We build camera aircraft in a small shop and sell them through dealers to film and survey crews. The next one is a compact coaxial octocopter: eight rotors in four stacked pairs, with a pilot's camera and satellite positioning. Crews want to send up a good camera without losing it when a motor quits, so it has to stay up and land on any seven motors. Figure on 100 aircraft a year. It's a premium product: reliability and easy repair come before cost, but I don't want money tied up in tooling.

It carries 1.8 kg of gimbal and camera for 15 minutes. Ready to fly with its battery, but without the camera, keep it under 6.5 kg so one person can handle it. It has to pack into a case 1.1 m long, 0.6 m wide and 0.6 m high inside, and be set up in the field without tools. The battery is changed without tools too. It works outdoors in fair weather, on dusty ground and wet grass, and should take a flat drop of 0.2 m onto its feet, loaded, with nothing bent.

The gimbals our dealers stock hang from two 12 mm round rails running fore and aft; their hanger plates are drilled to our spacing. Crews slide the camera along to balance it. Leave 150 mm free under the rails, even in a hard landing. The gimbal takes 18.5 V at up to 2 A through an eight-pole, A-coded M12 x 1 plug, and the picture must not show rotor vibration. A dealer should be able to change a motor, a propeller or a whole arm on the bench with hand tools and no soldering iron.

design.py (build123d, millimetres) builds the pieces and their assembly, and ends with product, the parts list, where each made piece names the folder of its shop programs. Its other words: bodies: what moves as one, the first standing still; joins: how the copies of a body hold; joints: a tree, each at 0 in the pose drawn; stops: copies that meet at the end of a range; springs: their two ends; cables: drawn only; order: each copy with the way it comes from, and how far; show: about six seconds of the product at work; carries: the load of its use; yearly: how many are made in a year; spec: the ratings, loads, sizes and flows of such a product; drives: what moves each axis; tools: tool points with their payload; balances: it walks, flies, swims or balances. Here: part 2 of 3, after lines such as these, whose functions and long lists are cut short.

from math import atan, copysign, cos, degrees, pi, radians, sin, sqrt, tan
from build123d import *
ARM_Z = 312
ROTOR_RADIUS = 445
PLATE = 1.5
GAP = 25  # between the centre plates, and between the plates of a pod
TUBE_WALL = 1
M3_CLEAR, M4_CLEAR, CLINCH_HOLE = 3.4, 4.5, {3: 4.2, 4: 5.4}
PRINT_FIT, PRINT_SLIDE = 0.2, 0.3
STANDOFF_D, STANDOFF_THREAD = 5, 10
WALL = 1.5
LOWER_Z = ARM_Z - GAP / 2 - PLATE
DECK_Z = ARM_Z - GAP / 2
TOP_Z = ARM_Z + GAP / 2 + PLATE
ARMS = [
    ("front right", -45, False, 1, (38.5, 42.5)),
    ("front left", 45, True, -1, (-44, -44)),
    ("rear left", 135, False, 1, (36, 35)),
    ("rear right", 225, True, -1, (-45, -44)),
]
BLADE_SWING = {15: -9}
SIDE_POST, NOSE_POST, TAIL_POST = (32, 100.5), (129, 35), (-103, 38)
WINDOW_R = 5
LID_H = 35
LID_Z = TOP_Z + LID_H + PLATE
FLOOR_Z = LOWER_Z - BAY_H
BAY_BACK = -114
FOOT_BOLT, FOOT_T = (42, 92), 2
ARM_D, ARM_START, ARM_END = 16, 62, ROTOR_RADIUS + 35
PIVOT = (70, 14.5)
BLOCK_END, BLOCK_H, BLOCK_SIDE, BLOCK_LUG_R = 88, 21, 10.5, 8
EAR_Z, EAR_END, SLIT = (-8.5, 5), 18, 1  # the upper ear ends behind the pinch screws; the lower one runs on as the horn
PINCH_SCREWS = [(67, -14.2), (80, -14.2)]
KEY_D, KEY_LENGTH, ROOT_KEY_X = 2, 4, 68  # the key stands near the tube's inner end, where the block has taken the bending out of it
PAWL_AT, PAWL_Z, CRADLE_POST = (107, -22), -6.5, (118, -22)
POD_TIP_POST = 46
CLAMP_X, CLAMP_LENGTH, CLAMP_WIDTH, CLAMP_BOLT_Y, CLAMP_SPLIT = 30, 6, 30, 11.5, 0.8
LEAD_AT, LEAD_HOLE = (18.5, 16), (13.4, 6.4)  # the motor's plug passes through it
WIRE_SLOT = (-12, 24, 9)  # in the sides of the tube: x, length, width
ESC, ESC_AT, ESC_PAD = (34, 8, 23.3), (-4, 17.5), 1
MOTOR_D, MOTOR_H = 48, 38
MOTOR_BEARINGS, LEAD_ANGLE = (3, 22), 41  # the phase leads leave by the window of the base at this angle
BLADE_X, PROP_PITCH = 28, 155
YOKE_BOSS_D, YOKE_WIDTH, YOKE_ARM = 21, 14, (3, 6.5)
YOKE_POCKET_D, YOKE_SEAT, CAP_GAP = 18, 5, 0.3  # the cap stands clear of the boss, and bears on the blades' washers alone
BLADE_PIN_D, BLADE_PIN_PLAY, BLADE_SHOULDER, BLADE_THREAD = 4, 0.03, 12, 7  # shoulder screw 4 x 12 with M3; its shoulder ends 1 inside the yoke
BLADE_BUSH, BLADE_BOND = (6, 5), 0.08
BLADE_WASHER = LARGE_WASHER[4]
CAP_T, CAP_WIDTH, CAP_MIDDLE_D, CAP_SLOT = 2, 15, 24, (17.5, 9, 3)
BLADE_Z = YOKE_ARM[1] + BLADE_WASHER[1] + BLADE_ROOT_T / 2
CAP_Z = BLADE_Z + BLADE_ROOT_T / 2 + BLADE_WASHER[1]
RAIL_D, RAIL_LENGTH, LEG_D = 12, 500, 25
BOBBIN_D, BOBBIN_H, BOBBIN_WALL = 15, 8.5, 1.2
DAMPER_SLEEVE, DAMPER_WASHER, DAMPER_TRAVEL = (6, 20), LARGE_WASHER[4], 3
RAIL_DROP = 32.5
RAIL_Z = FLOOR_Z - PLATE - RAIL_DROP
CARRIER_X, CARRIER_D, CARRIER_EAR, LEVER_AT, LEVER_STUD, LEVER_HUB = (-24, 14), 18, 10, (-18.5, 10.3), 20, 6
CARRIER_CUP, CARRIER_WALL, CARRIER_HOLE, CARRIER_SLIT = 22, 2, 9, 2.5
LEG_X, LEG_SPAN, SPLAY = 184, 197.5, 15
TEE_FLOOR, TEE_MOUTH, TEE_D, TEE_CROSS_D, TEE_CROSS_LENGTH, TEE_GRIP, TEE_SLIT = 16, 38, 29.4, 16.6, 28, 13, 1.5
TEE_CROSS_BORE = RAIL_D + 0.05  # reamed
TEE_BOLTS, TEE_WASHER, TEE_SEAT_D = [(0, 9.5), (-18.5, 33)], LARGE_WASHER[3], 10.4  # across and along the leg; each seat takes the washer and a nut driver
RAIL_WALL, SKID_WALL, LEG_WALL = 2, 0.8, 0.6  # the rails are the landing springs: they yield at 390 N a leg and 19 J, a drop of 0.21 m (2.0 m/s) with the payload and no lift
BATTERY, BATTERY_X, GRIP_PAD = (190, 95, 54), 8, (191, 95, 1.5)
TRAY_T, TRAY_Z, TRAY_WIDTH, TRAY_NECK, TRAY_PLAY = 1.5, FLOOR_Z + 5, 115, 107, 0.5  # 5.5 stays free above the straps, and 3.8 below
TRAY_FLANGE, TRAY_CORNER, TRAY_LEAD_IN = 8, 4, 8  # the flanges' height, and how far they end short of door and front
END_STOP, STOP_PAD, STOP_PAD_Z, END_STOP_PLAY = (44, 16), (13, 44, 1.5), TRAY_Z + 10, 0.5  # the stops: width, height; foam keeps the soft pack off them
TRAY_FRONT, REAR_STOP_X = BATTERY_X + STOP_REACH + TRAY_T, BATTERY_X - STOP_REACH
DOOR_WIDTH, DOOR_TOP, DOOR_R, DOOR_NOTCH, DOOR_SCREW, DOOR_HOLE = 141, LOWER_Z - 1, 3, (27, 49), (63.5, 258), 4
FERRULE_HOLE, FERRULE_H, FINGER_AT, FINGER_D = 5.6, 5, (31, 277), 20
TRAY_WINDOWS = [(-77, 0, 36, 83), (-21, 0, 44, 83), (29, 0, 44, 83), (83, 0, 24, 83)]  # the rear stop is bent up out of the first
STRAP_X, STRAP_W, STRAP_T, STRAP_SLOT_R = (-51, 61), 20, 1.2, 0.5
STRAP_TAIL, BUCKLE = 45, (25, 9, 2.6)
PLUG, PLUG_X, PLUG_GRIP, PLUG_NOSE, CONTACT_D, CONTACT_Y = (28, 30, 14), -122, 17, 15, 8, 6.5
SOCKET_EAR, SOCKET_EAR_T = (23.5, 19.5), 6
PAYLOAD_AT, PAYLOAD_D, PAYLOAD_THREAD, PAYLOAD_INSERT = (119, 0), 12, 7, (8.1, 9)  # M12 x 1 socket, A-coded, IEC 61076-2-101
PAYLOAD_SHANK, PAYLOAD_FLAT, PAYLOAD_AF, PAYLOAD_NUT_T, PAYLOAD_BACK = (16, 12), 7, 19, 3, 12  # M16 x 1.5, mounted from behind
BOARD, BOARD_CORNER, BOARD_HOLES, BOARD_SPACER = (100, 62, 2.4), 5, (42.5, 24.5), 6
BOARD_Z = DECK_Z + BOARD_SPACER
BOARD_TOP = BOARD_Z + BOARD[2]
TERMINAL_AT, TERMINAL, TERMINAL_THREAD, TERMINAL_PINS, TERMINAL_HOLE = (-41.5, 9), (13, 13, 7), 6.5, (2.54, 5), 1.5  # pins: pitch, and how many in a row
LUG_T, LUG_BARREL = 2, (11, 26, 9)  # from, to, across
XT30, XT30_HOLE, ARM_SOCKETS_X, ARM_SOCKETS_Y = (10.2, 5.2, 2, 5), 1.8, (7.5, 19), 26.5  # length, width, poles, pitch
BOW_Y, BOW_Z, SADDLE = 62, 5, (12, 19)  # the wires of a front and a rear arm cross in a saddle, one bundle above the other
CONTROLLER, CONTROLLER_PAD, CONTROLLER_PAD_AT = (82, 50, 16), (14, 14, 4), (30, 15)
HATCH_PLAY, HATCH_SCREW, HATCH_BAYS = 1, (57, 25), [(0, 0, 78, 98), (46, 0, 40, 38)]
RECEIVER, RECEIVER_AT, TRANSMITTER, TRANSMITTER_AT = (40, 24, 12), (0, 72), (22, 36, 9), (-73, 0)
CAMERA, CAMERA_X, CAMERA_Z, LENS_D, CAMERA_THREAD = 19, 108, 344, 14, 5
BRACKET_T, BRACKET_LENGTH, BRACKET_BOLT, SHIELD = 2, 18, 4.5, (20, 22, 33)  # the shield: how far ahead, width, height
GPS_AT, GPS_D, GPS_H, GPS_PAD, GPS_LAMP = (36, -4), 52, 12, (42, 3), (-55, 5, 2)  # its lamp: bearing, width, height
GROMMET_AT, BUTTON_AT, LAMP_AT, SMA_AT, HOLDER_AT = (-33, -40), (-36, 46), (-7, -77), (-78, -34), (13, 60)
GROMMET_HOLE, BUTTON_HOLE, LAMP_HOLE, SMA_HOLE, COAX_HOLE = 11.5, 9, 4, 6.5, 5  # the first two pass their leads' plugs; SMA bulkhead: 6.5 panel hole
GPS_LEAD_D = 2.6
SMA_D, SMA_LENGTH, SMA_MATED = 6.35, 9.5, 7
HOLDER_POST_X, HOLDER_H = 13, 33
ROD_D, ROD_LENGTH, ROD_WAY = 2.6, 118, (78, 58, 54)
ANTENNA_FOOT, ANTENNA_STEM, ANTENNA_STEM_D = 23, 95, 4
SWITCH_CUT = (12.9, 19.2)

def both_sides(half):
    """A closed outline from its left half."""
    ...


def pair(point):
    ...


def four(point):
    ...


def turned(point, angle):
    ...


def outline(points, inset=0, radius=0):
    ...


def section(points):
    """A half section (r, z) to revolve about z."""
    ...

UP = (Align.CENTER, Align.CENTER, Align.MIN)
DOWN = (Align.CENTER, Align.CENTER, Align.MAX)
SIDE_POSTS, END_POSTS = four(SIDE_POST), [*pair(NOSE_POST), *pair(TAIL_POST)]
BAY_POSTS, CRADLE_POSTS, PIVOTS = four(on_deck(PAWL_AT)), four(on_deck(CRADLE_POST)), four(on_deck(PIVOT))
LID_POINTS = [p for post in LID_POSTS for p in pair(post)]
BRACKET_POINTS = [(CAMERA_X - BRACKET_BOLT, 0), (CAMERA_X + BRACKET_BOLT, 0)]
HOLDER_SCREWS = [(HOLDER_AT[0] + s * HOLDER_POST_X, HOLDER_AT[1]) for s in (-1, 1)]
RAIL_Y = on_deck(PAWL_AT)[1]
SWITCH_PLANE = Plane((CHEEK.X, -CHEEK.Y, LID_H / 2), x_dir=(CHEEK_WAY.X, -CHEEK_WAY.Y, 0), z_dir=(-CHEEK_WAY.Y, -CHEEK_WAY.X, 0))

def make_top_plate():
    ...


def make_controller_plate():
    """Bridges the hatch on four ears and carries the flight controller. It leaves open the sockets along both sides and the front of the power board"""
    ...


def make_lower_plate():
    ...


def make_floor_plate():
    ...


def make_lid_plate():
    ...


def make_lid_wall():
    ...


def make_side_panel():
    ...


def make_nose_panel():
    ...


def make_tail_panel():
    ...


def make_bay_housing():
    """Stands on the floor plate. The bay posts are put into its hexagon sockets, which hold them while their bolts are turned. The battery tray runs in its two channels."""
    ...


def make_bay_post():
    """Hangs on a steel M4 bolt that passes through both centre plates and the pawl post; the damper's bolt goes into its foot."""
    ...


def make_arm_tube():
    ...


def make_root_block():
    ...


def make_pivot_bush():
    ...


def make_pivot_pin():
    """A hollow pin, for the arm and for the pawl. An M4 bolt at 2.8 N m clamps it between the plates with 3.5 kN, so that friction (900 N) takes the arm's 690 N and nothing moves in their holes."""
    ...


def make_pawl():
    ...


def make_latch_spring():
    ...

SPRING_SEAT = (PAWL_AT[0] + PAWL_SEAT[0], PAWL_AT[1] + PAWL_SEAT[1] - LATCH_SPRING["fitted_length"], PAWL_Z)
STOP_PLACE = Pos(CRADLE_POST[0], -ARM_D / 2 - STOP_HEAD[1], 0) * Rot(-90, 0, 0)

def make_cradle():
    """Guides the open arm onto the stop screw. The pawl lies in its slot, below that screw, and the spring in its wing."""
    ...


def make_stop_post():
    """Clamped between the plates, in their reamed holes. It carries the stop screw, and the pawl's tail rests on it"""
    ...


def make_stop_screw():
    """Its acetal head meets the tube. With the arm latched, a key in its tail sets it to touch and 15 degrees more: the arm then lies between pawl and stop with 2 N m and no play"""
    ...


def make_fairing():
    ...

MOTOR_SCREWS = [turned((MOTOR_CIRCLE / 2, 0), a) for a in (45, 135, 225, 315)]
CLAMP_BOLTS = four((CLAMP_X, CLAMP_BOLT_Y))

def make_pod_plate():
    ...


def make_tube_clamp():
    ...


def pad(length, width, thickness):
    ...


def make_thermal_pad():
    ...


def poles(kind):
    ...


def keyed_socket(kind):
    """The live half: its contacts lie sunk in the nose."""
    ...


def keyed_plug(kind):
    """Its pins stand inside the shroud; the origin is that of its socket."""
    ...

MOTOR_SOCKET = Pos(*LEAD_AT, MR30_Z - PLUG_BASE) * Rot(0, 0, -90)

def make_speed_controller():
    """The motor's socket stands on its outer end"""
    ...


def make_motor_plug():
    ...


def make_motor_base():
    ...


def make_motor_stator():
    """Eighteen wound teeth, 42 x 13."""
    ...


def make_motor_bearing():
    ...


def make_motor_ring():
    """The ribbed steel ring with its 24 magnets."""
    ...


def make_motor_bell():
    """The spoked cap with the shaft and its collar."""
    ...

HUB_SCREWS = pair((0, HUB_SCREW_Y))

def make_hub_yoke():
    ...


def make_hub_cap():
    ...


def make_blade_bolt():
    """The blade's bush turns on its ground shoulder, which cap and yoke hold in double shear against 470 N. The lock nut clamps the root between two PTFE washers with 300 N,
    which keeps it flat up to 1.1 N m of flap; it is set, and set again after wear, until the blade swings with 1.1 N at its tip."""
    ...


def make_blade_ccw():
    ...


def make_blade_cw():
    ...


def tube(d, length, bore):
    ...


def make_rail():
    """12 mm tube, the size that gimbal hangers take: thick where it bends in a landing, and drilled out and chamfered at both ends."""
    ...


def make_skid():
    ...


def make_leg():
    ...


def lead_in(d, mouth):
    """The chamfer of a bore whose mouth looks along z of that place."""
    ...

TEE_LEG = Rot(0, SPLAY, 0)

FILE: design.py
def make_tee():
    """The cross tube lies along x, the leg leaves along TEE_LEG's z. One bolt pinches the cross tube; the leg's socket is slit on the side of its ear only, and closed where the leg pries."""
    with BuildPart() as part:
        with BuildSketch(Plane(TEE_LEG)):
            Ellipse(TEE_CROSS_LENGTH / 2 - 2, TEE_CROSS_D / 2 - 0.6)
        with BuildSketch(Plane(TEE_LEG).offset(TEE_FLOOR - 1)):
            Ellipse(TEE_D / 2 - 0.1, TEE_D / 2 - 0.2)
        loft()
        Cylinder(TEE_CROSS_D / 2, TEE_CROSS_LENGTH, rotation=(0, 90, 0))
        with Locations(TEE_LEG * Pos(0, 0, TEE_FLOOR - 1.5)):
            Cylinder(TEE_D / 2, TEE_MOUTH - TEE_FLOOR + 1.5, align=UP)
        with BuildSketch(Plane(TEE_LEG * Pos(TEE_BOLTS[1][0], 0, TEE_BOLTS[1][1]) * Rot(90, 0, 0))):  # ear
            Circle(TEE_WASHER[0] / 2 + 0.2)
            Rectangle(TEE_WASHER[0], TEE_WASHER[0] + 0.4, align=(Align.MIN, Align.CENTER))
        extrude(amount=TEE_GRIP / 2, both=True)
        with Locations(TEE_LEG * Pos(0, 0, TEE_FLOOR)):
            Cylinder((LEG_D + PRINT_FIT) / 2, TEE_MOUTH, align=UP, mode=Mode.SUBTRACT)
        Cylinder(TEE_CROSS_BORE / 2, 2 * TEE_CROSS_LENGTH, rotation=(0, 90, 0), mode=Mode.SUBTRACT)
        with BuildSketch(Plane.XZ):
            add(outline([(-TEE_D, 0), (TEE_D, 0), *(turned(p, -SPLAY) for p in ((TEE_D, TEE_FLOOR + 1), (0, TEE_FLOOR + 1), (0, TEE_MOUTH + 1), (-TEE_D, TEE_MOUTH + 1)))]))
        extrude(amount=TEE_SLIT / 2, both=True, mode=Mode.SUBTRACT)
        for x, z in TEE_BOLTS:
            with Locations(TEE_LEG * Pos(x, 0, z) * Rot(90, 0, 0)):
                Cylinder(M3_CLEAR / 2, 40, mode=Mode.SUBTRACT)
        with BuildSketch(*(Plane(TEE_LEG * Pos(0, 0, TEE_BOLTS[0][1]) * Rot(way, 0, 0)).offset(TEE_GRIP / 2) for way in (90, -90))):  # seats of head and nut
            Circle(TEE_SEAT_D / 2)
        extrude(amount=12, mode=Mode.SUBTRACT)
        add(lead_in(LEG_D + PRINT_FIT, TEE_LEG * Pos(0, 0, TEE_MOUTH)), mode=Mode.SUBTRACT)
        for way in (90, -90):
            add(lead_in(TEE_CROSS_BORE, Rot(0, way, 0) * Pos(0, 0, TEE_CROSS_LENGTH / 2)), mode=Mode.SUBTRACT)
    return part.part


CARRIER_FLANGE = (RAIL_DROP - DAMPER_SLEEVE[1] + BOBBIN_H, RAIL_DROP - BOBBIN_H)


def make_rail_carrier():
    """Its flange floats between two bobbins on the damper's bolt, whose washer can't pass it; in a landing its rim meets the floor plate. The rail slides in it until the lever pinches the slit collar."""
    (x0, x1), (lx, lz), (low, high), bore = CARRIER_X, LEVER_AT, CARRIER_FLANGE, RAIL_D + PRINT_SLIDE
    with BuildPart() as part:
        with Locations(((x0 + x1) / 2, 0, 0)):
            Cylinder(CARRIER_D / 2, x1 - x0, rotation=(0, 90, 0))
        with Locations((0, 0, -CARRIER_D / 2 - 0.5)):
            Cylinder(CARRIER_CUP / 2, RAIL_DROP - DAMPER_TRAVEL + CARRIER_D / 2 + 0.5, align=UP)
        with Locations((lx, 0, 0)):
            Box(2 * (lx - x0), 2 * CARRIER_EAR, lz + 5, align=UP)
        for z, way in ((low, DOWN), (high, UP)):
            with Locations((0, 0, z)):
                Cylinder(CARRIER_CUP / 2 - CARRIER_WALL, RAIL_DROP, align=way, mode=Mode.SUBTRACT)
        Cylinder(CARRIER_HOLE / 2, RAIL_DROP, align=UP, mode=Mode.SUBTRACT)
        with Locations((0, 0, high + 1.25)):  # drains
            Cylinder(1.25, 2 * CARRIER_CUP, rotation=(0, 90, 0), mode=Mode.SUBTRACT)
        Cylinder(bore / 2, 80, rotation=(0, 90, 0), mode=Mode.SUBTRACT)
        with Locations((lx, 0, 0)):
            Box(2 * (lx - x0) + 1, CARRIER_SLIT, 30, align=UP, mode=Mode.SUBTRACT)
        with Locations((2 * lx - x0 + 0.6, 0, -4)):
            Box(1.2, 30, 30, align=UP, mode=Mode.SUBTRACT)
        with Locations((lx, 0, lz)):
            Cylinder(2.5, 30, rotation=(90, 0, 0), mode=Mode.SUBTRACT)
        for x, way in ((x0, -90), (x1, 90)):
            add(lead_in(bore, Pos(x, 0, 0) * Rot(0, way, 0)), mode=Mode.SUBTRACT)
    return part.part


def make_bobbin():
    """A hollow silicone ball, as squeezed. It stands on the carrier's flange with its neck in the hole, and its far end centres on the sleeve"""
    r, w, h, end = BOBBIN_D / 2, BOBBIN_WALL, BOBBIN_H, DAMPER_WASHER[0] / 2
    neck, sleeve = CARRIER_HOLE / 2, DAMPER_SLEEVE[0] / 2
    with BuildPart() as part:
        with BuildSketch(Plane.XZ):
            with BuildLine():
                Polyline((end - w, w), (neck - 0.8, w), (neck - 0.8, -w), (neck, -w), (neck, 0), (end, 0))
                ThreePointArc((end, 0), (r, h / 2), (end, h))
                Polyline((end, h), (sleeve, h), (sleeve, h - w), (end - w, h - w))
                ThreePointArc((end - w, h - w), (r - w, h / 2), (end - w, w))
            make_face()
        revolve(axis=Axis.Z)
    return part.part


def make_lever():
    with BuildPart() as part:
        Cylinder(2, LEVER_STUD, align=DOWN)
        Cylinder(4.5, LEVER_HUB + 1, align=UP)
        with BuildSketch(Plane.XY.offset(LEVER_HUB)):  # the handle swings 3 outside the bay
            add(outline([(-5.5, -6), (27, -3.6), (27, 3.6), (-5.5, 6)], radius=3.2))
        extrude(amount=7)
    return part.part


def make_tube_plug():
    bore = RAIL_D / 2 - SKID_WALL
    with BuildPart() as part:
        ribs = [p for z in (-7.5, -5, -2.5) for p in ((bore, z), (bore + 0.3, z + 1), (bore, z + 1.2))]
        revolve(section([(0, -9), (bore - 0.6, -9), *ribs, (bore, 0), (RAIL_D / 2, 0), (RAIL_D / 2, 1.2), (4.5, 2.6), (0, 3)]), Axis.Z)
    return part.part


# ================================================================ battery
TRAY_SLOTS = [(x, s * (BATTERY[1] / 2 + STRAP_T / 2), STRAP_W + 2, 2.4) for x in STRAP_X for s in (-1, 1)]
DOOR_WING_Z = TRAY_Z + 7


def bent_edge(plane, corner, way, top, width):
    """A flange that stands up from the tray to that height. In the plane, its outer face lies at corner, and the sheet that it is bent from runs off that way."""
    t = TRAY_T
    with BuildPart() as part:
        with BuildSketch(plane) as side:
            add(outline([(corner, TRAY_Z), (corner + way * 2.5 * t, TRAY_Z), (corner + way * 2.5 * t, TRAY_Z + t), (corner + way * t, TRAY_Z + t), (corner + way * t, top), (corner, top)]))
            fillet(side.vertices().sort_by_distance((corner + way * t, TRAY_Z + t))[0], t)
            fillet(side.vertices().sort_by_distance((corner, TRAY_Z))[0], 2 * t)
        extrude(amount=width / 2, both=True)
    return part.part


FLANGE_X = (BAY_BACK + TRAY_CORNER, TRAY_FRONT - 2 * TRAY_T - TRAY_LEAD_IN)


def tray_floor():
    """What stays flat, up to the start of each bend. The front corners are cut back as a lead-in."""
    side, front = TRAY_WIDTH / 2 - 2 * TRAY_T, TRAY_FRONT - 2 * TRAY_T
    back, root = TRAY_WINDOWS[0][0] - TRAY_WINDOWS[0][2] / 2, REAR_STOP_X - 2 * TRAY_T
    with BuildSketch() as sketch:
        add(outline(both_sides([(front, END_STOP[0] / 2), (front - TRAY_T, END_STOP[0] / 2), (front - TRAY_T, side - TRAY_LEAD_IN), (FLANGE_X[1], side - 1), (FLANGE_X[1], side), (FLANGE_X[0], side),
                                (FLANGE_X[0], TRAY_NECK / 2), (BAY_BACK + TRAY_T, TRAY_NECK / 2)])))
        for cuts, radius in ((TRAY_WINDOWS, WINDOW_R), (TRAY_SLOTS, STRAP_SLOT_R)):
            for x, y, length, width in cuts:
                with Locations((x, y)):
                    RectangleRounded(length, width, radius, mode=Mode.SUBTRACT)
        with Locations((root, 0)):
            Rectangle(root - back + 1, END_STOP[0], align=(Align.MAX, Align.CENTER))
    return sketch.sketch


def make_battery_tray():
    """A channel with a stop at each end of the pack; its back end is bent up as the door of the bay. Held out by the door, the pack bends the flanges with 44 MPa and the door's bend with 72"""
    t, (notch_w, notch_h), (stop_w, stop_h) = TRAY_T, DOOR_NOTCH, END_STOP
    with BuildPart() as part:
        extrude(Pos(0, 0, TRAY_Z) * tray_floor(), t, dir=(0, 0, 1))
        for s in (-1, 1):
            add(bent_edge(Plane.YZ.offset(sum(FLANGE_X) / 2), s * TRAY_WIDTH / 2, -s, TRAY_Z + TRAY_FLANGE, FLANGE_X[1] - FLANGE_X[0]))
        for x in (TRAY_FRONT, REAR_STOP_X):
            add(bent_edge(Plane.XZ, x, -1, TRAY_Z + stop_h, stop_w))
        add(bent_edge(Plane.XZ, BAY_BACK - t, 1, DOOR_TOP, TRAY_NECK))
        with BuildSketch(Plane.YZ.offset(BAY_BACK - t)):
            with Locations((0, (DOOR_WING_Z + DOOR_TOP) / 2)):
                RectangleRounded(DOOR_WIDTH, DOOR_TOP - DOOR_WING_Z, DOOR_R)
        extrude(amount=t)
        with BuildSketch(Plane.YZ.offset(BAY_BACK - t)):
            with Locations((0, DOOR_TOP)):
                RectangleRounded(notch_w, 2 * notch_h, WINDOW_R)
            with Locations(*((s * DOOR_SCREW[0], DOOR_SCREW[1]) for s in (-1, 1))):
                Circle(FERRULE_HOLE / 2)
            with Locations(*((s * FINGER_AT[0], FINGER_AT[1]) for s in (-1, 1))):  # to pull it by
                Circle(FINGER_D / 2)
        extrude(amount=t, mode=Mode.SUBTRACT)
    return part.part


def make_door_edging():
    """Keeps the battery's leads off the edge of the door's notch"""
    width, depth = DOOR_NOTCH
    with BuildPart() as part:
        with BuildSketch(Plane.YZ.offset(-TRAY_T - 1)):
            RectangleRounded(width + 5, 2 * depth + 5, WINDOW_R + 2.5)
            RectangleRounded(width - 2, 2 * depth - 2, WINDOW_R - 1, mode=Mode.SUBTRACT)
            Rectangle(2 * width, 2 * depth, align=(Align.CENTER, Align.MIN), mode=Mode.SUBTRACT)
        extrude(amount=TRAY_T + 2)
        with BuildSketch(Plane.YZ.offset(-TRAY_T)):
            Rectangle(2 * width, 3 * depth)
            RectangleRounded(width, 2 * depth, WINDOW_R, mode=Mode.SUBTRACT)
        extrude(amount=TRAY_T, mode=Mode.SUBTRACT)
    return part.part


def make_grip_pad():
    return pad(*GRIP_PAD)


def make_stop_pad():
    return pad(*STOP_PAD)


def make_battery():
    with BuildPart() as part:
        Box(*BATTERY, align=UP)
        fillet(part.edges().filter_by(Axis.X), 3)
    return part.part


def make_strap():
    """310 go round pack and tray. The rest turns through the buckle, is pulled tight, and closes on itself over 120"""
    height, half = TRAY_T + GRIP_PAD[2] + BATTERY[2], BATTERY[1] / 2
    top = height + 2 * STRAP_T
    with BuildPart() as part:
        with BuildSketch(Plane.YZ):
            with Locations((0, height / 2)):
                RectangleRounded(2 * (half + STRAP_T), top, STRAP_T + 0.5)
            with Locations((-half - 2 * STRAP_T, top)):
                RectangleRounded(2 * half - BUCKLE[1], STRAP_TAIL, 2 * STRAP_T, align=(Align.MIN, Align.MAX))
            with Locations((0, height / 2)):
                RectangleRounded(2 * half, height, 0.5, mode=Mode.SUBTRACT)
        extrude(amount=STRAP_W / 2, both=True)
        with Locations((0, half - BUCKLE[1], height)):
            Box(*BUCKLE, align=UP)
    return part.part


def plug_key(inset):
    """Seen along the contacts: both corners at the minus pole are cut off, so that the plug goes in one way only."""
    y, z, cut = PLUG[1] / 2, PLUG[2] / 2, 4.5
    return outline([(y, -z), (y, z), (cut - y, z), (-y, z - cut), (-y, cut - z), (cut - y, -z)], inset)


def make_battery_socket():
    """The aircraft's half, dead when it is open: its pins end 3 inside the shroud"""
    with BuildPart() as part:
        Box(*PLUG, align=(Align.MIN, Align.CENTER, Align.CENTER))
        with BuildSketch(Plane.XY.offset(-PLUG[2] / 2)):
            with Locations((SOCKET_EAR[0], 0)):
                SlotCenterToCenter(2 * SOCKET_EAR[1], 8, rotation=90)
            with Locations(*pair(SOCKET_EAR)):
                Circle(1.5, mode=Mode.SUBTRACT)
        extrude(amount=SOCKET_EAR_T)
        extrude(Plane.YZ * plug_key(1.2), PLUG_NOSE + 0.5, dir=(1, 0, 0), mode=Mode.SUBTRACT)
        with BuildSketch(Plane.YZ.offset(3)):
            with Locations((-CONTACT_Y, 0), (CONTACT_Y, 0)):
                Circle(CONTACT_D / 2)
        extrude(amount=PLUG_NOSE)
    return part.part


def make_battery_plug():
    """The pack's half, always live: each contact is a sleeve sunk 3 deep in its own bore of the nose"""
    with BuildPart() as part:
        extrude(Plane.YZ * plug_key(0), PLUG_GRIP, dir=(-1, 0, 0))
        extrude(Plane.YZ * plug_key(1.3), PLUG_NOSE, dir=(1, 0, 0))
        with BuildSketch(Plane.YZ.offset(2)):
            with Locations((-CONTACT_Y, 0), (CONTACT_Y, 0)):
                Circle(CONTACT_D / 2)
        extrude(amount=PLUG_NOSE, mode=Mode.SUBTRACT)
    return part.part


def make_thumb_screw():
    """Captive in its ferrule, where a spring pushes it back"""
    with BuildPart() as part:
        revolve(section([(0, -TRAY_T - 6), (1.5, -TRAY_T - 6), (1.5, FERRULE_H), (5.5, FERRULE_H), (5.5, FERRULE_H + 4), (0, FERRULE_H + 4)]), Axis.Z)
    return part.part


def make_ferrule():
    with BuildPart() as part:
        revolve(section([(1.7, -TRAY_T), (FERRULE_HOLE / 2, -TRAY_T), (FERRULE_HOLE / 2, 0), (4, 0), (4, FERRULE_H), (1.7, FERRULE_H)]), Axis.Z)
    return part.part


# ================================================================ electronics
def board_outline():
    x, y, c = BOARD[0] / 2, BOARD[1] / 2, BOARD_CORNER
    return both_sides([(x, y - c), (x - c, y), (c - x, y), (-x, y - c)])


TERMINALS = [Pos(x, y) for x, y in pair(TERMINAL_AT)]
TERMINAL_GRID = GridLocations(TERMINAL_PINS[0], TERMINAL_PINS[0], TERMINAL_PINS[1], TERMINAL_PINS[1]).locations
# two for each arm, in the far half of the board from it; their plus poles, at the square end, face each other
ARM_SOCKETS = [Pos(-sx * x, sy * ARM_SOCKETS_Y) * Rot(0, 0, 90 + 90 * sx * way) for sx, sy in four((1, 1)) for x, way in zip(ARM_SOCKETS_X, (1, -1))]


def make_power_board():
    with BuildPart() as part:
        with BuildSketch():
            add(outline(board_outline()))
            with Locations(*four(BOARD_HOLES)):
                Circle(1.6, mode=Mode.SUBTRACT)
            with Locations(*TERMINALS), Locations(*TERMINAL_GRID):
                Circle(TERMINAL_HOLE / 2, mode=Mode.SUBTRACT)
            with Locations(*ARM_SOCKETS), poles(XT30):
                Circle(XT30_HOLE / 2, mode=Mode.SUBTRACT)
        extrude(amount=BOARD[2], dir=(0, 0, 1))
    return part.part


def make_terminal():
    with BuildPart() as part:
        Box(*TERMINAL, align=UP)
        with Locations((0, 0, TERMINAL[2])):
            Cylinder(2.5, TERMINAL_THREAD, align=DOWN, mode=Mode.SUBTRACT)
        with Locations(*TERMINAL_GRID):
            Cylinder(TERMINAL_HOLE / 2 - 0.1, BOARD[2] + 1, align=DOWN)
    return part.part


def make_lug():
    start, end, d = LUG_BARREL
    with BuildPart() as part:
        with BuildSketch():
            Circle(TERMINAL[1] / 2)
            add(outline(both_sides([(0, TERMINAL[1] / 2), (3 - start, TERMINAL[1] / 2), (-start - 2, 2)])))
            Circle(2.65, mode=Mode.SUBTRACT)
        extrude(amount=LUG_T, dir=(0, 0, 1))
        with BuildSketch(Plane.YZ.offset(-end)):
            with Locations((0, LUG_T - d / 2 + 0.2)):
                Circle(d / 2)
        extrude(amount=end - start)
    return part.part


def make_arm_socket():
    with BuildPart() as part:
        add(keyed_socket(XT30))
        with poles(XT30):
            Cylinder(XT30_HOLE / 2 - 0.1, BOARD[2] + 1, align=DOWN)
    return part.part


def make_arm_plug():
    return keyed_plug(XT30)


def payload_shank(play=0):
    """Its flat keeps the socket from turning, and so sets its key."""
    r = PAYLOAD_SHANK[0] / 2 + play
    with BuildSketch() as sketch:
        Circle(r)
        with Locations((PAYLOAD_FLAT + play, 0)):
            Rectangle(r, 2 * r, align=(Align.MIN, Align.CENTER), mode=Mode.SUBTRACT)
    return sketch.sketch


def make_payload_socket():
    """Put in from inside the bay. Its mouth looks down: a plug's M12 x 1 coupling screw goes into the thread round the keyed insert."""
    mouth, (insert_d, depth) = -PAYLOAD_SHANK[1], PAYLOAD_INSERT
    with BuildPart() as part:
        with BuildSketch():
            RegularPolygon(PAYLOAD_AF / 2, 6, major_radius=False, rotation=30)
        extrude(amount=PAYLOAD_NUT_T)
        Cylinder(PAYLOAD_D / 2, PAYLOAD_BACK, align=UP)
        extrude(payload_shank(), -mouth, dir=(0, 0, -1))
        with BuildSketch(Plane.XY.offset(mouth)):
            Circle(PAYLOAD_D / 2)
            Circle(insert_d / 2, mode=Mode.SUBTRACT)
            with Locations((insert_d / 2, 0)):  # keyway
                Rectangle(2, 1.5)
            with PolarLocations(2.75, 7, start_angle=40, angular_range=280, endpoint=True):  # contacts
                Circle(0.45)
            Circle(0.45)
        extrude(amount=depth, mode=Mode.SUBTRACT)
    return part.part


def make_payload_nut():
    with BuildPart() as part:
        with BuildSketch():
            RegularPolygon(PAYLOAD_AF / 2, 6, major_radius=False, rotation=30)
            Circle(PAYLOAD_SHANK[0] / 2, mode=Mode.SUBTRACT)
        extrude(amount=PAYLOAD_NUT_T)
    return part.part


def module(size, sockets):
    """A cased unit with its sockets (x, y, length, width) sunk in the top."""
    with BuildPart() as part:
        Box(*size, align=UP)
        fillet(part.edges().filter_by(Axis.Z), 3)
        for x, y, length, width in sockets:
            with Locations((x, y, size[2])):
                Box(length, width, 4, align=DOWN, mode=Mode.SUBTRACT)
    return part.part


CONTROLLER_SOCKETS = {"throttle": (0, 19, 15, 4.5), "power": (0, -19, 10, 4.5), "receiver": (-20, 19, 6.5, 4.5), "satellite": (-20, -19, 10, 4.5), "button": (-34, 12, 6.5, 4.5), "lamp": (-34, -12, 5, 4.5),
                      "auxiliary": (13, -19, 9, 4.5)}


def make_flight_controller():
    return module(CONTROLLER, CONTROLLER_SOCKETS.values())


def make_receiver():
    return module(RECEIVER, [(-13, -7, 6.5, 4.5)])


def make_transmitter():
    return module(TRANSMITTER, [(5, 10, 4.5, 8)])


def make_controller_pad():
    return pad(*CONTROLLER_PAD)


def make_camera():
    with BuildPart() as part:
        Box(CAMERA, CAMERA, CAMERA)
        chamfer(part.edges().filter_by(Axis.X), 1.5)
        revolve(outline([(0, 0), (23.5, 0), (24.5, 4.5), (25, 5), (25, LENS_D / 2), (18, LENS_D / 2), (18, 6), (0, 6)]), Axis.X)
        with Locations(*pair((0, CAMERA / 2))):
            Cylinder(1, 2 * CAMERA_THREAD, rotation=(90, 0, 0), mode=Mode.SUBTRACT)
    return part.part


BRACKET_H = CAMERA_Z - TOP_Z + 4


def make_camera_bracket():
    """Its shield closes the lid's window round the lens"""
    t, (ahead, width, height) = BRACKET_T, SHIELD
    with BuildPart() as part:
        with BuildSketch(Plane.YZ):
            RectangleRounded(CAMERA + 2 * t, 4 * BRACKET_H, 1, align=(Align.CENTER, Align.MIN))
            with Locations((0, t)):
                RectangleRounded(CAMERA, 4 * BRACKET_H, 1.5, align=(Align.CENTER, Align.MIN), mode=Mode.SUBTRACT)
            Rectangle(2 * CAMERA, 2 * BRACKET_H, mode=Mode.INTERSECT)
        extrude(amount=BRACKET_LENGTH / 2, both=True)
        Box(ahead, width, t, align=(Align.MIN, Align.CENTER, Align.MIN))
        with BuildSketch(Plane.YZ.offset(ahead)):
            Rectangle(width, height, align=(Align.CENTER, Align.MIN))
            with Locations((0, CAMERA_Z - TOP_Z)):
                SlotOverall(LENS_D + 3, LENS_D + 2 * PRINT_SLIDE, rotation=90, mode=Mode.SUBTRACT)
        extrude(amount=-WALL)
        with BuildSketch(Plane.XZ.offset(CAMERA / 2), Plane.XZ.offset(-width / 2)):  # webs from the cheeks to the shield
            add(outline([(BRACKET_LENGTH / 2, 0), (ahead, 0), (ahead, height), (ahead - WALL, height), (BRACKET_LENGTH / 2, BRACKET_H)]))
        extrude(amount=(width - CAMERA) / 2, dir=(0, -1, 0))
        with Locations((0, 0, CAMERA_Z - TOP_Z)):
            Cylinder(1.2, 2 * CAMERA, rotation=(90, 0, 0), mode=Mode.SUBTRACT)
        with Locations((-BRACKET_BOLT, 0), (BRACKET_BOLT, 0)):
            Cylinder(M3_CLEAR / 2, 4 * t, mode=Mode.SUBTRACT)
    return part.part


def make_gps():
    r = GPS_D / 2
    with BuildPart() as part:
        with BuildSketch(Plane.XZ):
            with BuildLine():
                Polyline((0, GPS_H), (0, 0), (r - 2, 0), (r, 2), (r, GPS_H - 5))
                RadiusArc((r, GPS_H - 5), (r - 4, GPS_H - 1.2), -4)
                RadiusArc((r - 4, GPS_H - 1.2), (0, GPS_H), -210)
            make_face()
        revolve(axis=Axis.Z)
        with BuildSketch(Plane(Rot(0, 0, GPS_LAMP[0]) * Plane.YZ.offset(r - 1).location)):
            with Locations((0, GPS_H / 3)):
                SlotOverall(*GPS_LAMP[1:])
        extrude(amount=1.4)
    return part.part


def make_gps_pad():
    with BuildPart() as part:
        Cylinder(GPS_PAD[0] / 2, GPS_PAD[1], align=UP)
    return part.part


def rod_place(side):
    """From the inner end of a rod antenna, along it, in the holder's coordinates."""
    way = Vector(side * ROD_WAY[0], *ROD_WAY[1:]).normalized()
    return Plane(Vector(side * 6, -2, HOLDER_H - 6), z_dir=way).location


def make_antenna_holder():
    x = HOLDER_POST_X
    with BuildPart() as part:
        with BuildSketch(Plane.XZ):
            add(outline([(-x - 6, 0), (x + 6, 0), (x + 6, HOLDER_H - 9), (x - 2, HOLDER_H), (2 - x, HOLDER_H), (-x - 6, HOLDER_H - 9)]))
            with Locations((0, 16.5)):
                RectangleRounded(14, 19, 3, mode=Mode.SUBTRACT)
        extrude(amount=5, both=True)
        with Locations((0, 0, 5)):
            Box(2 * x + 15, 14, 2, align=UP)
        for side in (-1, 1):
            with Locations(rod_place(side) * Pos(0, 0, 3)):
                Cylinder(2.8, 13, align=UP)
            with Locations(rod_place(side) * Pos(0, 0, -4)):
                Cylinder(ROD_D / 2 + 0.05, 24, align=UP, mode=Mode.SUBTRACT)
        Cylinder(COAX_HOLE / 2, 10, align=UP, mode=Mode.SUBTRACT)
        with Locations((-x, 0), (x, 0)):
            Cylinder(1.15, 10, align=UP, mode=Mode.SUBTRACT)
    return part.part


def make_rod_antenna():
    with BuildPart() as part:
        Cylinder(ROD_D / 2, ROD_LENGTH, align=UP)
        with Locations((0, 0, ROD_LENGTH)):
            Cylinder(ROD_D / 2 + 0.4, 14, align=DOWN)
    return part.part


def make_sma_socket():
    with BuildPart() as part:
        revolve(section([(0, -9), (1.8, -9), (1.8, -PLATE - 2), (4.6, -PLATE - 2), (4.6, -PLATE), (SMA_D / 2, -PLATE), (SMA_D / 2, SMA_LENGTH), (0, SMA_LENGTH)]), Axis.Z)
    return part.part


def make_sma_nut():
    with BuildPart() as part:
        with BuildSketch():
            RegularPolygon(4.6, 6)
            Circle(SMA_D / 2, mode=Mode.SUBTRACT)
        extrude(amount=2)
    return part.part


def make_antenna_plug():
    with BuildPart() as part:
        with BuildSketch(Plane.XY.offset(SMA_LENGTH - SMA_MATED)):
            RegularPolygon(4.6, 6)
        extrude(amount=SMA_MATED + 2.5)
        Cylinder(2.8, ANTENNA_FOOT, align=UP)
        Cylinder(SMA_D / 2, SMA_LENGTH, align=UP, mode=Mode.SUBTRACT)
    return part.part


def make_antenna_stem():
    with BuildPart() as part:
        Cylinder(ANTENNA_STEM_D / 2, ANTENNA_STEM, align=UP)
    return part.part


def make_antenna_sleeve():
    return tube(5.4, 23, ANTENNA_STEM_D)


def make_antenna_cap():
    with BuildPart() as part:
        with BuildSketch(Plane.XZ) as side:
            add(outline([(0, 0), (2, 0), (2, -11), (2.6, -11), (2.6, 0), (17.5, 0), (17.5, 14), (0, 16)]))
            fillet([v for v in side.vertices() if v.X > 17], 5)
        revolve(axis=Axis.Z)
    return part.part


def snap_in(hole, head, height, depth, bore=0):
    """A round part that snaps into a plate from above."""
    r = hole / 2 - 0.05
    with BuildPart() as part:
        revolve(section([(bore, -depth), (r - 0.3, -depth), (r + 0.45, -PLATE - 0.05), (r, -PLATE - 0.05), (r, 0), (head / 2, 0), (head / 2, height / 2), (head / 2 - height / 2, height), (bore, height)]), Axis.Z)
    return part.part


def make_lid_grommet():
    """Slit, so that it goes round the satellite receiver's lead once the plug is through the lid"""
    bore = GPS_LEAD_D / 2 + 0.1
    with BuildPart() as part:
        add(snap_in(GROMMET_HOLE, 14, 2, 4, bore))
        revolve(section([(bore, 2), (5, 2), (2.4, 5), (bore, 5)]), Axis.Z)
        Box(GROMMET_HOLE, 0.2, 12, align=(Align.MAX, Align.CENTER, Align.CENTER), mode=Mode.SUBTRACT)
    return part.part


def make_lead_grommet():
    """Goes round the leads behind their plug"""
    length, width = (v - 0.1 for v in LEAD_HOLE)
    with BuildPart() as part:
        for z, height, out in ((-PLATE - 0.85, 0.8, 0.8), (-PLATE - 0.05, PLATE + 0.05, 0), (0, 0.8, 1.4)):
            with BuildSketch(Plane.XY.offset(z)):
                SlotOverall(length + out, width + out, rotation=90)
                SlotOverall(length - 2, width - 2, rotation=90, mode=Mode.SUBTRACT)
            extrude(amount=height)
    return part.part


def make_arming_button():
    return snap_in(BUTTON_HOLE, 11, 4, 10)


def make_status_lamp():
    """Snaps in from under the lid, so that its lead passes no hole"""
    r, under = LAMP_HOLE / 2 - 0.05, -PLATE
    with BuildPart() as part:
        revolve(section([(0, under - 5), (r, under - 5), (r, under - 1.5), (r + 1.5, under - 1.5), (r + 1.5, under), (r, under), (r, 0.05), (r + 0.45, 0.05), (r - 0.5, 1.5), (0, 1.5)]), Axis.Z)
    return part.part


def make_video_switch():
    width, height = (v - 0.1 for v in SWITCH_CUT)
    with BuildPart() as part:
        with Locations((0, 0, -0.3)):
            Box(width, height, 13, align=DOWN)
            Box(15, 21, 2, align=UP)
        with BuildSketch(Plane.YZ):
            add(outline([(-8, 1.7), (8, 1.7), (8, 2.5), (0, 2.8), (-8, 4.8)]))  # rocker
            add(outline([(-height / 2 - 0.5, -1.85), (height / 2 + 0.5, -1.85), (height / 2, -6), (-height / 2, -6)]))  # barbs
        extrude(amount=5, both=True)
    return part.part


def make_tube_grommet():
    bore = ARM_D / 2 - TUBE_WALL
    with BuildPart() as part:
        revolve(section([(bore - 0.8, -4), (bore - 0.2, -4), (bore + 0.3, -2.5), (bore, -2.3), (bore, 0), (bore + 0.9, 0), (bore + 0.9, 1.2), (bore - 0.2, 1.2), (bore - 0.8, 0.6)]), Axis.Z)
    return part.part

def make_wire_saddle():
    """Takes the pull of the folding arms off the plugs"""
    width, height = SADDLE
    with BuildPart() as part:
        with BuildSketch(Plane.YZ):
            with Locations((0, GAP / 2)):
                RectangleRounded(width + 2, height + 2, 2.5)
                RectangleRounded(width, height, 1.5, mode=Mode.SUBTRACT)
            with Locations((0, (GAP + height) / 2)):
                Rectangle(0.6, 4, mode=Mode.SUBTRACT)
        extrude(amount=2, both=True)
        Box(16, width, (GAP - height) / 2 - 0.5, align=UP)
    return part.part


def make_slot_grommet():
    """Lines a wire slot of the arm tube"""
    (x, length, width), lip = WIRE_SLOT, 0.6
    with BuildPart() as part:
        with BuildSketch(Plane.XZ):
            SlotOverall(length + 2 * lip, width + 2 * lip)
            SlotOverall(length - 2 * lip, width - 2 * lip, mode=Mode.SUBTRACT)
        extrude(amount=ARM_D)
        with BuildSketch(Plane.YZ):
            Circle(ARM_D / 2 + lip)
            Circle(ARM_D / 2 - TUBE_WALL - lip, mode=Mode.SUBTRACT)
        extrude(amount=length, both=True, mode=Mode.INTERSECT)
        add(Pos(-ROTOR_RADIUS - x, 0, 0) * make_arm_tube(), mode=Mode.SUBTRACT)
    return part.part


# ================================================================ standard parts
def cap_screw(length, d=3):
    """ISO 4762"""
    head, key = {2: (3.8, 1.5), 3: (5.5, 2.5), 4: (7, 3)}[d]
    with BuildPart() as part:
        revolve(section([(0, -length), (d / 2 - 0.35, -length), (d / 2, 0.35 - length), (d / 2, 0), (head / 2, 0), (head / 2, 0.9 * d), (head / 2 - 0.08 * d, d), (0, d)]), Axis.Z)
        with BuildSketch(Plane.XY.offset(d)):
            RegularPolygon(key / 2, 6, major_radius=False)
        extrude(amount=-0.55 * d, mode=Mode.SUBTRACT)
    return part.part


def button_screw(length, d=3):
    """ISO 7380"""
    r, head, height, key = d / 2, 0.95 * d, 0.55 * d, {3: 2, 4: 2.5, 5: 3}[d]
    with BuildPart() as part:
        revolve(section([(0, -length), (r - 0.35, -length), (r, 0.35 - length), (r, 0), (head, 0), (head, 0.15 * height), (0.91 * head, 0.4 * height), (0.62 * key, height), (0, height)]), Axis.Z)
        with BuildSketch(Plane.XY.offset(height)):
            RegularPolygon(key / 2, 6, major_radius=False)
        extrude(amount=-d / 3, mode=Mode.SUBTRACT)
    return part.part


def make_tapping_screw():
    with BuildPart() as part:
        revolve(section([(0, -9.5), (0.3, -9.5), (1.45, -7.2), (1.45, 0), (2.75, 0), (2.75, 1.4), (1.8, 2.4), (0, 2.4)]), Axis.Z)
    return part.part


def make_lock_nut():
    with BuildPart() as part:
        with BuildSketch():
            RegularPolygon(2.75, 6, major_radius=False)
        extrude(amount=2.4)
        Cylinder(2.5, 4, align=UP)
        Cylinder(1.5, 4, align=UP, mode=Mode.SUBTRACT)
    return part.part


def clinch_nut(d):
    across, height = {3: (6.3, 1.5), 4: (7.9, 2)}[d]
    with BuildPart() as part:
        revolve(section([(d / 2, -0.9), (CLINCH_HOLE[d] / 2, -0.9), (CLINCH_HOLE[d] / 2, 0), (across / 2, 0), (across / 2, height), (d / 2, height)]), Axis.Z)
    return part.part


def insert(d, length, flange=0):
    with BuildPart() as part:
        Cylinder(d / 2 + 0.5, length, align=DOWN)
        if flange:
            Cylinder(d, flange, align=UP)
        Cylinder(d / 2, 2 * length, mode=Mode.SUBTRACT)
    return part.part


def standoff(length):
    with BuildPart() as part:
        Cylinder(STANDOFF_D / 2, length, align=UP)
        with Locations((0, 0, 0), (0, 0, length)):
            Cylinder(1.5, 2 * STANDOFF_THREAD, mode=Mode.SUBTRACT)
    return part.part


def make_key_pin():
    """ISO 8752, as it sits in its hole; free it is 2.3 across."""
    with BuildPart() as part:
        Cylinder(KEY_D / 2, KEY_LENGTH, align=UP)
        chamfer(part.edges().filter_by(GeomType.CIRCLE), 0.2)
        Cylinder(KEY_D / 2 - 0.4, KEY_LENGTH, align=UP, mode=Mode.SUBTRACT)
        Box(KEY_D, 0.2, KEY_LENGTH, align=(Align.MIN, Align.CENTER, Align.MIN), mode=Mode.SUBTRACT)
    return part.part


# ================================================================ places
OVER = Rot(180, 0, 0)
SIGNS = ((1, -1), (1, 1), (-1, 1), (-1, -1))  # the quarters, in the order of ARMS
ARM_PLACES = [Pos(0, 0, ARM_Z) * Rot(0, 0, arm[1]) for arm in ARMS]
ROOTS = [place * (OVER if arm[2] else Pos()) for place, arm in zip(ARM_PLACES, ARMS)]
PODS = [place * Pos(ROTOR_RADIUS, 0, 0) for place in ARM_PLACES]
HALVES = [pod * side for pod in PODS for side in (Pos(), OVER)]  # the upper, then the lower half of each pod
SEATS = [half * Pos(0, 0, GAP / 2 + PLATE) for half in HALVES]
ROTOR_NAMES = [f"{level} {arm[0]}" for arm in ARMS for level in ("upper", "lower")]
HANDS = [arm[3] * way for arm in ARMS for way in (1, -1)]
BELLS = [seat * Rot(0, 0, (ARMS[k // 2][4][k % 2] - ARMS[k // 2][1]) * (-1 if k % 2 else 1)) for k, seat in enumerate(SEATS)]
HUBS = [bell * Pos(0, 0, MOTOR_H) for bell in BELLS]
BLADE_PIVOTS = [hub * Rot(0, 0, angle) * Pos(BLADE_X, 0, 0) for hub in HUBS for angle in (0, 180)]
BLADES = [pivot * Pos(0, 0, BLADE_Z) * (OVER if k // 2 % 2 else Pos()) * Rot(0, 0, BLADE_SWING.get(k, 0)) for k, pivot in enumerate(BLADE_PIVOTS)]  # all blow downward
PAWLS = [root * Pos(*PAWL_AT, PAWL_Z) for root in ROOTS]
CARRIERS = [Pos(x, y, RAIL_Z) * Rot(0, 0, 0 if x > 0 else 180) for x, y in BAY_POSTS]
LEVER_SEATS = [Plane((carrier * Pos(LEVER_AT[0], sx * sy * CARRIER_EAR, LEVER_AT[1])).position, x_dir=(0, 0, -1) if sx > 0 else (-5, 0, -3), z_dir=(0, sy, 0)).location for carrier, (sx, sy) in zip(CARRIERS, SIGNS)]
LEG_WAYS = [Vector(sx * sin(radians(SPLAY)), sy * sin(radians(SPLAY)), -sqrt(1 - 2 * sin(radians(SPLAY)) ** 2)) for sx, sy in SIGNS]
HIPS = [Vector(sx * LEG_X, sy * RAIL_Y, RAIL_Z) for sx, sy in SIGNS]
FEET = [hip + way * LEG_SPAN for hip, way in zip(HIPS, LEG_WAYS)]


def tee_place(at, along, leg):
    along = Vector(along)
    return Plane(at, x_dir=along, z_dir=leg - along * leg.dot(along)).location


TEES = [tee_place(hip, (sx, 0, 0), way) for hip, way, (sx, sy) in zip(HIPS, LEG_WAYS, SIGNS)] + [tee_place(foot, (0, -sy, 0), -way) for foot, way, (sx, sy) in zip(FEET, LEG_WAYS, SIGNS)]
TEE_BOLT_PLACES = [tee * TEE_LEG * Pos(x, 0, z) * Rot(90 if (tee * Pos(0, -1, 0)).position.Z > tee.position.Z else -90, 0, 0) * Pos(0, 0, TEE_GRIP / 2) for tee in TEES for x, z in TEE_BOLTS]
TEE_NUT_PLACES = [place * Pos(0, 0, -TEE_GRIP) * OVER for place in TEE_BOLT_PLACES]
SKIDS = [Pos(sx * FEET[0].X, 0, FEET[0].Z) for sx in (1, -1)]
LID = Pos(0, 0, LID_Z)
HATCH_Z = TOP_Z + PLATE
BATTERY_Z = TRAY_Z + TRAY_T + GRIP_PAD[2]
PLUG_PLACE = Pos(PLUG_X, 0, DECK_Z + PLUG[2] / 2)
ON_BOARD = Pos(0, 0, BOARD_TOP)
LUGS = [ON_BOARD * place * Pos(0, 0, TERMINAL[2]) for place in TERMINALS]
WASHER_Z = RAIL_DROP - DAMPER_SLEEVE[1] - DAMPER_WASHER[1]
DOOR_PLACES = [Pos(BAY_BACK, s * DOOR_SCREW[0], DOOR_SCREW[1]) * Rot(0, -90, 0) for s in (-1, 1)]

if __name__ == "__main__":
    plate_screw, short_bolt, middle_bolt, long_bolt, clamp_bolt = button_screw(6), cap_screw(8), cap_screw(10), cap_screw(20), cap_screw(35)
    pivot_bolt, post_bolt, damper_bolt, panel_screw, terminal_screw = cap_screw(30, 4), cap_screw(35, 4), button_screw(30, 4), button_screw(30), button_screw(8, 5)
    nut, deck_standoff, lid_standoff, spacer, key_pin = make_lock_nut(), standoff(GAP), standoff(LID_H), tube(7, BOARD_SPACER, 3.2), make_key_pin()
    side_panel, bay_post, cradle, pawl, spring, bush, panel_spacer = make_side_panel(), make_bay_post(), make_cradle(), make_pawl(), make_latch_spring(), make_pivot_bush(), tube(STANDOFF_D, GAP, 3.2)
    pivot_pin, stop_post, stop_screw = make_pivot_pin(), make_stop_post(), make_stop_screw()
    small_clinch, large_clinch, slot_grommet, board_screw = clinch_nut(3), clinch_nut(4), make_slot_grommet(), cap_screw(12)
    motor_plug, arm_socket, arm_plug, terminal, lug, ferrule = make_motor_plug(), make_arm_socket(), make_arm_plug(), make_terminal(), make_lug(), make_ferrule()
    arm_tube, root_block, tube_grommet, fairing, pod_plate, clamp = make_arm_tube(), make_root_block(), make_tube_grommet(), make_fairing(), make_pod_plate(), make_tube_clamp()
    thermal_pad, speed_controller, lead_grommet, controller_pad = make_thermal_pad(), make_speed_controller(), make_lead_grommet(), make_controller_pad()
    base, stator, bearing, ring, bell = make_motor_base(), make_motor_stator(), make_motor_bearing(), make_motor_ring(), make_motor_bell()
    yoke, hub_cap, blade_ccw, blade_cw = make_hub_yoke(), make_hub_cap(), make_blade_ccw(), make_blade_cw()
    blade_bolt, blade_bush, blade_washer = make_blade_bolt(), tube(*BLADE_BUSH, BLADE_PIN_D), tube(*BLADE_WASHER)
    rail, leg, tee, carrier, bobbin, lever, tube_plug = make_rail(), make_leg(), make_tee(), make_rail_carrier(), make_bobbin(), make_lever(), make_tube_plug()
    skid, tee_washer, damper_sleeve, damper_washer = make_skid(), tube(*TEE_WASHER), tube(*DAMPER_SLEEVE, 4.2), tube(*DAMPER_WASHER)
    lever_insert, door_insert, strap, stop_pad, thumb_screw = insert(4, 6, 0.8), insert(3, 6), make_strap(), make_stop_pad(), make_thumb_screw()
    rod, tapping_screw, camera_screw, saddle = make_rod_antenna(), make_tapping_screw(), cap_screw(6, 2), make_wire_saddle()
    assembly = Compound(children=[
        Pos(0, 0, LOWER_Z) * make_lower_plate(),  # Lower plate-1
        Pos(0, 0, TOP_Z - PLATE) * make_top_plate(),  # Top plate-1
        *[Pos(x, y, DECK_Z) * deck_standoff for x, y in SIDE_POSTS],  # Deck standoff
        *[root * Pos(*CRADLE_POST, -GAP / 2) * stop_post for root in ROOTS],  # Stop post
        *[Pos(x, y, DECK_Z) * pivot_pin for x, y in BAY_POSTS],  # Pawl post
        *[Pos(x, y, LOWER_Z) * OVER * plate_screw for x, y in SIDE_POSTS + CRADLE_POSTS],  # Lower screw, thread lock
        *[Pos(x, y, TOP_Z) * plate_screw for x, y in SIDE_POSTS],  # Top screw, thread lock
        *[Pos(x, y, TOP_Z) * short_bolt for x, y in CRADLE_POSTS],  # Cradle screw, thread lock
        *[Pos(x, y, TOP_Z) * post_bolt for x, y in BAY_POSTS],  # Post bolt, thread lock
        *[Pos(x, y, DECK_Z) * panel_spacer for x, y in END_POSTS],  # Panel spacer
        *[Pos(x, y, TOP_Z) * panel_screw for x, y in END_POSTS],  # Panel screw, thread lock
        *[Pos(x, y, LOWER_Z) * OVER * small_clinch for x, y in END_POSTS],  # Panel clinch nut
        *[Rot(0, 0, a) * Pos(0, SIDE_POST[1], DECK_Z) * side_panel for a in (0, 180)],  # Side panel
        Pos(0, 0, DECK_Z) * make_nose_panel(),  # Nose panel-1
        Pos(0, 0, DECK_Z) * make_tail_panel(),  # Tail panel-1
        *[Pos(x, y, FLOOR_Z) * bay_post for x, y in BAY_POSTS],  # Bay post
        Pos(0, 0, FLOOR_Z) * make_bay_housing(),  # Bay housing-1
        Pos(0, 0, FLOOR_Z - PLATE) * make_floor_plate(),  # Floor plate-1
        *[Pos(x, y, FLOOR_Z + FOOT_T) * short_bolt for x, y in four(FOOT_BOLT)],  # Floor bolt
        *[Pos(x, y, FLOOR_Z - PLATE) * OVER * nut for x, y in four(FOOT_BOLT)],  # Floor lock nut
        *[Pos(x, y, TOP_Z) * lid_standoff for x, y in LID_POINTS],  # Lid standoff
        *[Pos(x, y, TOP_Z - PLATE) * OVER * plate_screw for x, y in LID_POINTS],  # Standoff screw, thread lock
        Pos(0, 0, TOP_Z) * make_lid_wall(),  # Lid wall-1
        Pos(0, 0, LID_Z - PLATE) * make_lid_plate(),  # Lid plate-1
        *[LID * Pos(x, y) * plate_screw for x, y in LID_POINTS],  # Lid screw, thread lock
        *[root * cradle for root in ROOTS],  # Cradle
        *[root * STOP_PLACE * stop_screw for root in ROOTS],  # Stop screw, nylon patch
        *[place * pawl for place in PAWLS],  # Pawl
        *[root * Pos(*SPRING_SEAT) * Rot(-90, 0, 0) * spring for root in ROOTS],  # Latch spring
        *[Pos(x, y, DECK_Z) * pivot_pin for x, y in PIVOTS],  # Pivot pin
        *[Pos(x, y, TOP_Z) * pivot_bolt for x, y in PIVOTS],  # Pivot bolt, thread lock
        *[Pos(x, y, LOWER_Z) * OVER * large_clinch for x, y in PIVOTS],  # Pivot clinch nut
        *[root * root_block for root in ROOTS],  # Root block
        *[root * Pos(*PIVOT) * side * Pos(0, 0, BLOCK_H / 2) * bush for root in ROOTS for side in (Pos(), OVER)],  # Pivot bush
        *[root * Pos(x, y, EAR_Z[1]) * middle_bolt for root in ROOTS for x, y in PINCH_SCREWS],  # Pinch screw, thread lock
        *[root * Pos(ROOT_KEY_X, 0, BLOCK_H / 2 - KEY_LENGTH) * key_pin for root in ROOTS],  # Root key pin
        *[place * arm_tube for place in ARM_PLACES],  # Arm tube
        *[place * Pos(ARM_START, 0, 0) * Rot(0, -90, 0) * tube_grommet for place in ARM_PLACES],  # Tube grommet
        *[half * Pos(WIRE_SLOT[0], 0, 0) * slot_grommet for half in HALVES],  # Slot grommet
        *[pod * fairing for pod in PODS],  # Pod fairing
        *[half * Pos(x, 0, 0) * clamp for half in HALVES for x in (-CLAMP_X, CLAMP_X)],  # Tube clamp
        *[pod * Pos(-CLAMP_X, 0, ARM_D / 2 - TUBE_WALL) * key_pin for pod in PODS],  # Pod key pin
        *[half * Pos(0, 0, GAP / 2) * pod_plate for half in HALVES],  # Pod plate
        *[seat * Pos(x, y) * clamp_bolt for seat in SEATS[::2] for x, y in CLAMP_BOLTS],  # Clamp bolt
        *[seat * Pos(x, -y) * nut for seat in SEATS[1::2] for x, y in CLAMP_BOLTS],  # Clamp lock nut
        *[pod * Pos(POD_TIP_POST, 0, -GAP / 2) * deck_standoff for pod in PODS],  # Pod standoff
        *[seat * Pos(POD_TIP_POST, 0) * plate_screw for seat in SEATS],  # Tip screw, thread lock
        *[half * Pos(*ESC_AT) * speed_controller for half in HALVES],  # Speed controller
        *[half * Pos(x, y, GAP / 2 - ESC_PAD) * thermal_pad for half in HALVES for x, y in pair(ESC_AT)],  # Thermal pad
        *[seat * Pos(x, y, -PLATE) * OVER * plate_screw for seat in SEATS for x, y in MOTOR_SCREWS],  # Motor screw, thread lock
        *[seat * Pos(*LEAD_AT) * lead_grommet for seat in SEATS],  # Lead grommet
        *[half * MOTOR_SOCKET * motor_plug for half in HALVES],  # Motor plug
        *[seat * base for seat in SEATS],  # Motor base
        *[seat * stator for seat in SEATS],  # Motor stator
        *[seat * Pos(0, 0, z) * bearing for seat in SEATS for z in MOTOR_BEARINGS],  # Motor bearing
        *[place * ring for place in BELLS],  # Motor rotor
        *[place * bell for place in BELLS],  # Motor bell
        *[hub * yoke for hub in HUBS],  # Hub yoke
        *[hub * Pos(x, y, YOKE_SEAT) * middle_bolt for hub in HUBS for x, y in HUB_SCREWS],  # Hub screw, thread lock
        *[pivot * Pos(0, 0, z) * blade_washer for pivot in BLADE_PIVOTS for z in (YOKE_ARM[1], CAP_Z - BLADE_WASHER[1])],  # Blade washer
        *[place * blade_ccw for k, place in enumerate(BLADES) if HANDS[k // 2] > 0],  # Propeller blade CCW
        *[place * blade_cw for k, place in enumerate(BLADES) if HANDS[k // 2] < 0],  # Propeller blade CW
        *[place * Pos(0, 0, -BLADE_BUSH[1] / 2) * blade_bush for place in BLADES],  # Blade bush
        *[hub * Pos(0, 0, CAP_Z) * hub_cap for hub in HUBS],  # Hub cap
        *[pivot * Pos(0, 0, CAP_Z + CAP_T) * blade_bolt for pivot in BLADE_PIVOTS],  # Blade bolt
        *[pivot * Pos(0, 0, YOKE_ARM[0]) * OVER * Rot(0, 0, 30) * nut for pivot in BLADE_PIVOTS],  # Blade lock nut
        *[place * Pos(0, 0, z) * side * bobbin for place in CARRIERS for z, side in zip(CARRIER_FLANGE, (OVER, Pos()))],  # Damper bobbin
        *[place * Pos(0, 0, RAIL_DROP - DAMPER_SLEEVE[1]) * damper_sleeve for place in CARRIERS],  # Damper sleeve
        *[place * Pos(0, 0, WASHER_Z) * damper_washer for place in CARRIERS],  # Damper washer
        *[place * Pos(0, 0, WASHER_Z) * OVER * damper_bolt for place in CARRIERS],  # Damper bolt, thread lock
        *[place * carrier for place in CARRIERS],  # Rail carrier
        *[seat * Pos(0, 0, -2 * CARRIER_EAR) * OVER * lever_insert for seat in LEVER_SEATS],  # Lever insert
        *[seat * lever for seat in LEVER_SEATS],  # Clamping lever
        *[Pos(-RAIL_LENGTH / 2, s * RAIL_Y, RAIL_Z) * Rot(0, 90, 0) * rail for s in (-1, 1)],  # Payload rail
        *[place * tee for place in TEES],  # Tee
        *[place * tee_washer for place in TEE_BOLT_PLACES + TEE_NUT_PLACES],  # Tee washer
        *[place * Pos(0, 0, TEE_WASHER[1]) * long_bolt for place in TEE_BOLT_PLACES],  # Tee bolt
        *[place * Pos(0, 0, TEE_WASHER[1]) * nut for place in TEE_NUT_PLACES],  # Tee lock nut
        *[place * TEE_LEG * Pos(0, 0, TEE_FLOOR) * leg for place in TEES[:4]],  # Leg
        *[place * Pos(0, RAIL_LENGTH / 2, 0) * Rot(90, 0, 0) * skid for place in SKIDS],  # Skid
        *[place * Rot(a, 0, 0) * Pos(0, 0, RAIL_LENGTH / 2) * tube_plug for place in SKIDS for a in (90, -90)],  # Skid plug
        *[Pos(x, y, DECK_Z) * spacer for x, y in four(BOARD_HOLES)],  # Board spacer
        *[Pos(x, y, DECK_Z) * saddle for x, y in pair((0, BOW_Y))],  # Wire saddle
        Pos(0, 0, BOARD_Z) * make_power_board(),  # Power board-1
        *[ON_BOARD * place * terminal for place in TERMINALS],  # Battery terminal
        *[place * lug for place in LUGS],  # Cable lug
        *[place * Pos(0, 0, LUG_T) * terminal_screw for place in LUGS],  # Terminal screw, thread lock
        *[ON_BOARD * place * arm_socket for place in ARM_SOCKETS],  # Arm socket
        *[ON_BOARD * place * arm_plug for place in ARM_SOCKETS],  # Arm plug
        Pos(*PAYLOAD_AT, FLOOR_Z) * make_payload_socket(),  # Payload socket-1
        Pos(*PAYLOAD_AT, FLOOR_Z - PLATE - PAYLOAD_NUT_T) * make_payload_nut(),  # Payload nut-1
        *[Pos(x, y, BOARD_TOP) * board_screw for x, y in four(BOARD_HOLES)],  # Board screw, thread lock
        *[Pos(x, y, LOWER_Z) * OVER * small_clinch for x, y in four(BOARD_HOLES)],  # Board clinch nut
        *[Pos(x, y, TOP_Z - PLATE) * OVER * small_clinch for x, y in four(HATCH_SCREW)],  # Hatch clinch nut
        Pos(0, 0, TOP_Z) * make_controller_plate(),  # Controller plate-1
        *[Pos(x, y, HATCH_Z) * plate_screw for x, y in four(HATCH_SCREW)],  # Hatch screw, thread lock
        *[Pos(x, y, HATCH_Z) * controller_pad for x, y in four(CONTROLLER_PAD_AT)],  # Controller pad
        Pos(0, 0, HATCH_Z + CONTROLLER_PAD[2]) * make_flight_controller(),  # Flight controller-1
        Pos(*RECEIVER_AT, TOP_Z) * make_receiver(),  # Radio receiver-1
        Pos(*TRANSMITTER_AT, TOP_Z) * make_transmitter(),  # Video transmitter-1
        Pos(CAMERA_X, 0, TOP_Z) * make_camera_bracket(),  # Camera bracket-1
        *[Pos(x, y, TOP_Z + BRACKET_T) * short_bolt for x, y in BRACKET_POINTS],  # Bracket bolt
        *[Pos(x, y, TOP_Z - PLATE) * OVER * nut for x, y in BRACKET_POINTS],  # Bracket lock nut
        Pos(CAMERA_X, 0, CAMERA_Z) * make_camera(),  # Camera-1
        *[Pos(CAMERA_X, 0, CAMERA_Z) * Rot(a, 0, 0) * Pos(0, 0, CAMERA / 2 + BRACKET_T) * camera_screw for a in (90, -90)],  # Camera screw, nylon patch
        Pos(0, 0, TOP_Z) * SWITCH_PLANE.location * make_video_switch(),  # Video switch-1
        LID * Pos(*GPS_AT) * make_gps_pad(),  # GPS pad-1
        LID * Pos(*GPS_AT, GPS_PAD[1]) * make_gps(),  # GPS receiver-1
        LID * Pos(*GROMMET_AT) * make_lid_grommet(),  # Lid grommet-1
        LID * Pos(*BUTTON_AT) * make_arming_button(),  # Arming button-1
        LID * Pos(*LAMP_AT) * make_status_lamp(),  # Status lamp-1
        LID * Pos(*HOLDER_AT) * make_antenna_holder(),  # Antenna holder-1
        *[LID * Pos(x, y, -PLATE) * OVER * tapping_screw for x, y in HOLDER_SCREWS],  # Holder screw
        *[LID * Pos(*HOLDER_AT) * rod_place(s) * rod for s in (-1, 1)],  # Rod antenna
        LID * Pos(*SMA_AT) * make_sma_socket(),  # Antenna socket-1
        LID * Pos(*SMA_AT) * make_sma_nut(),  # Antenna nut-1
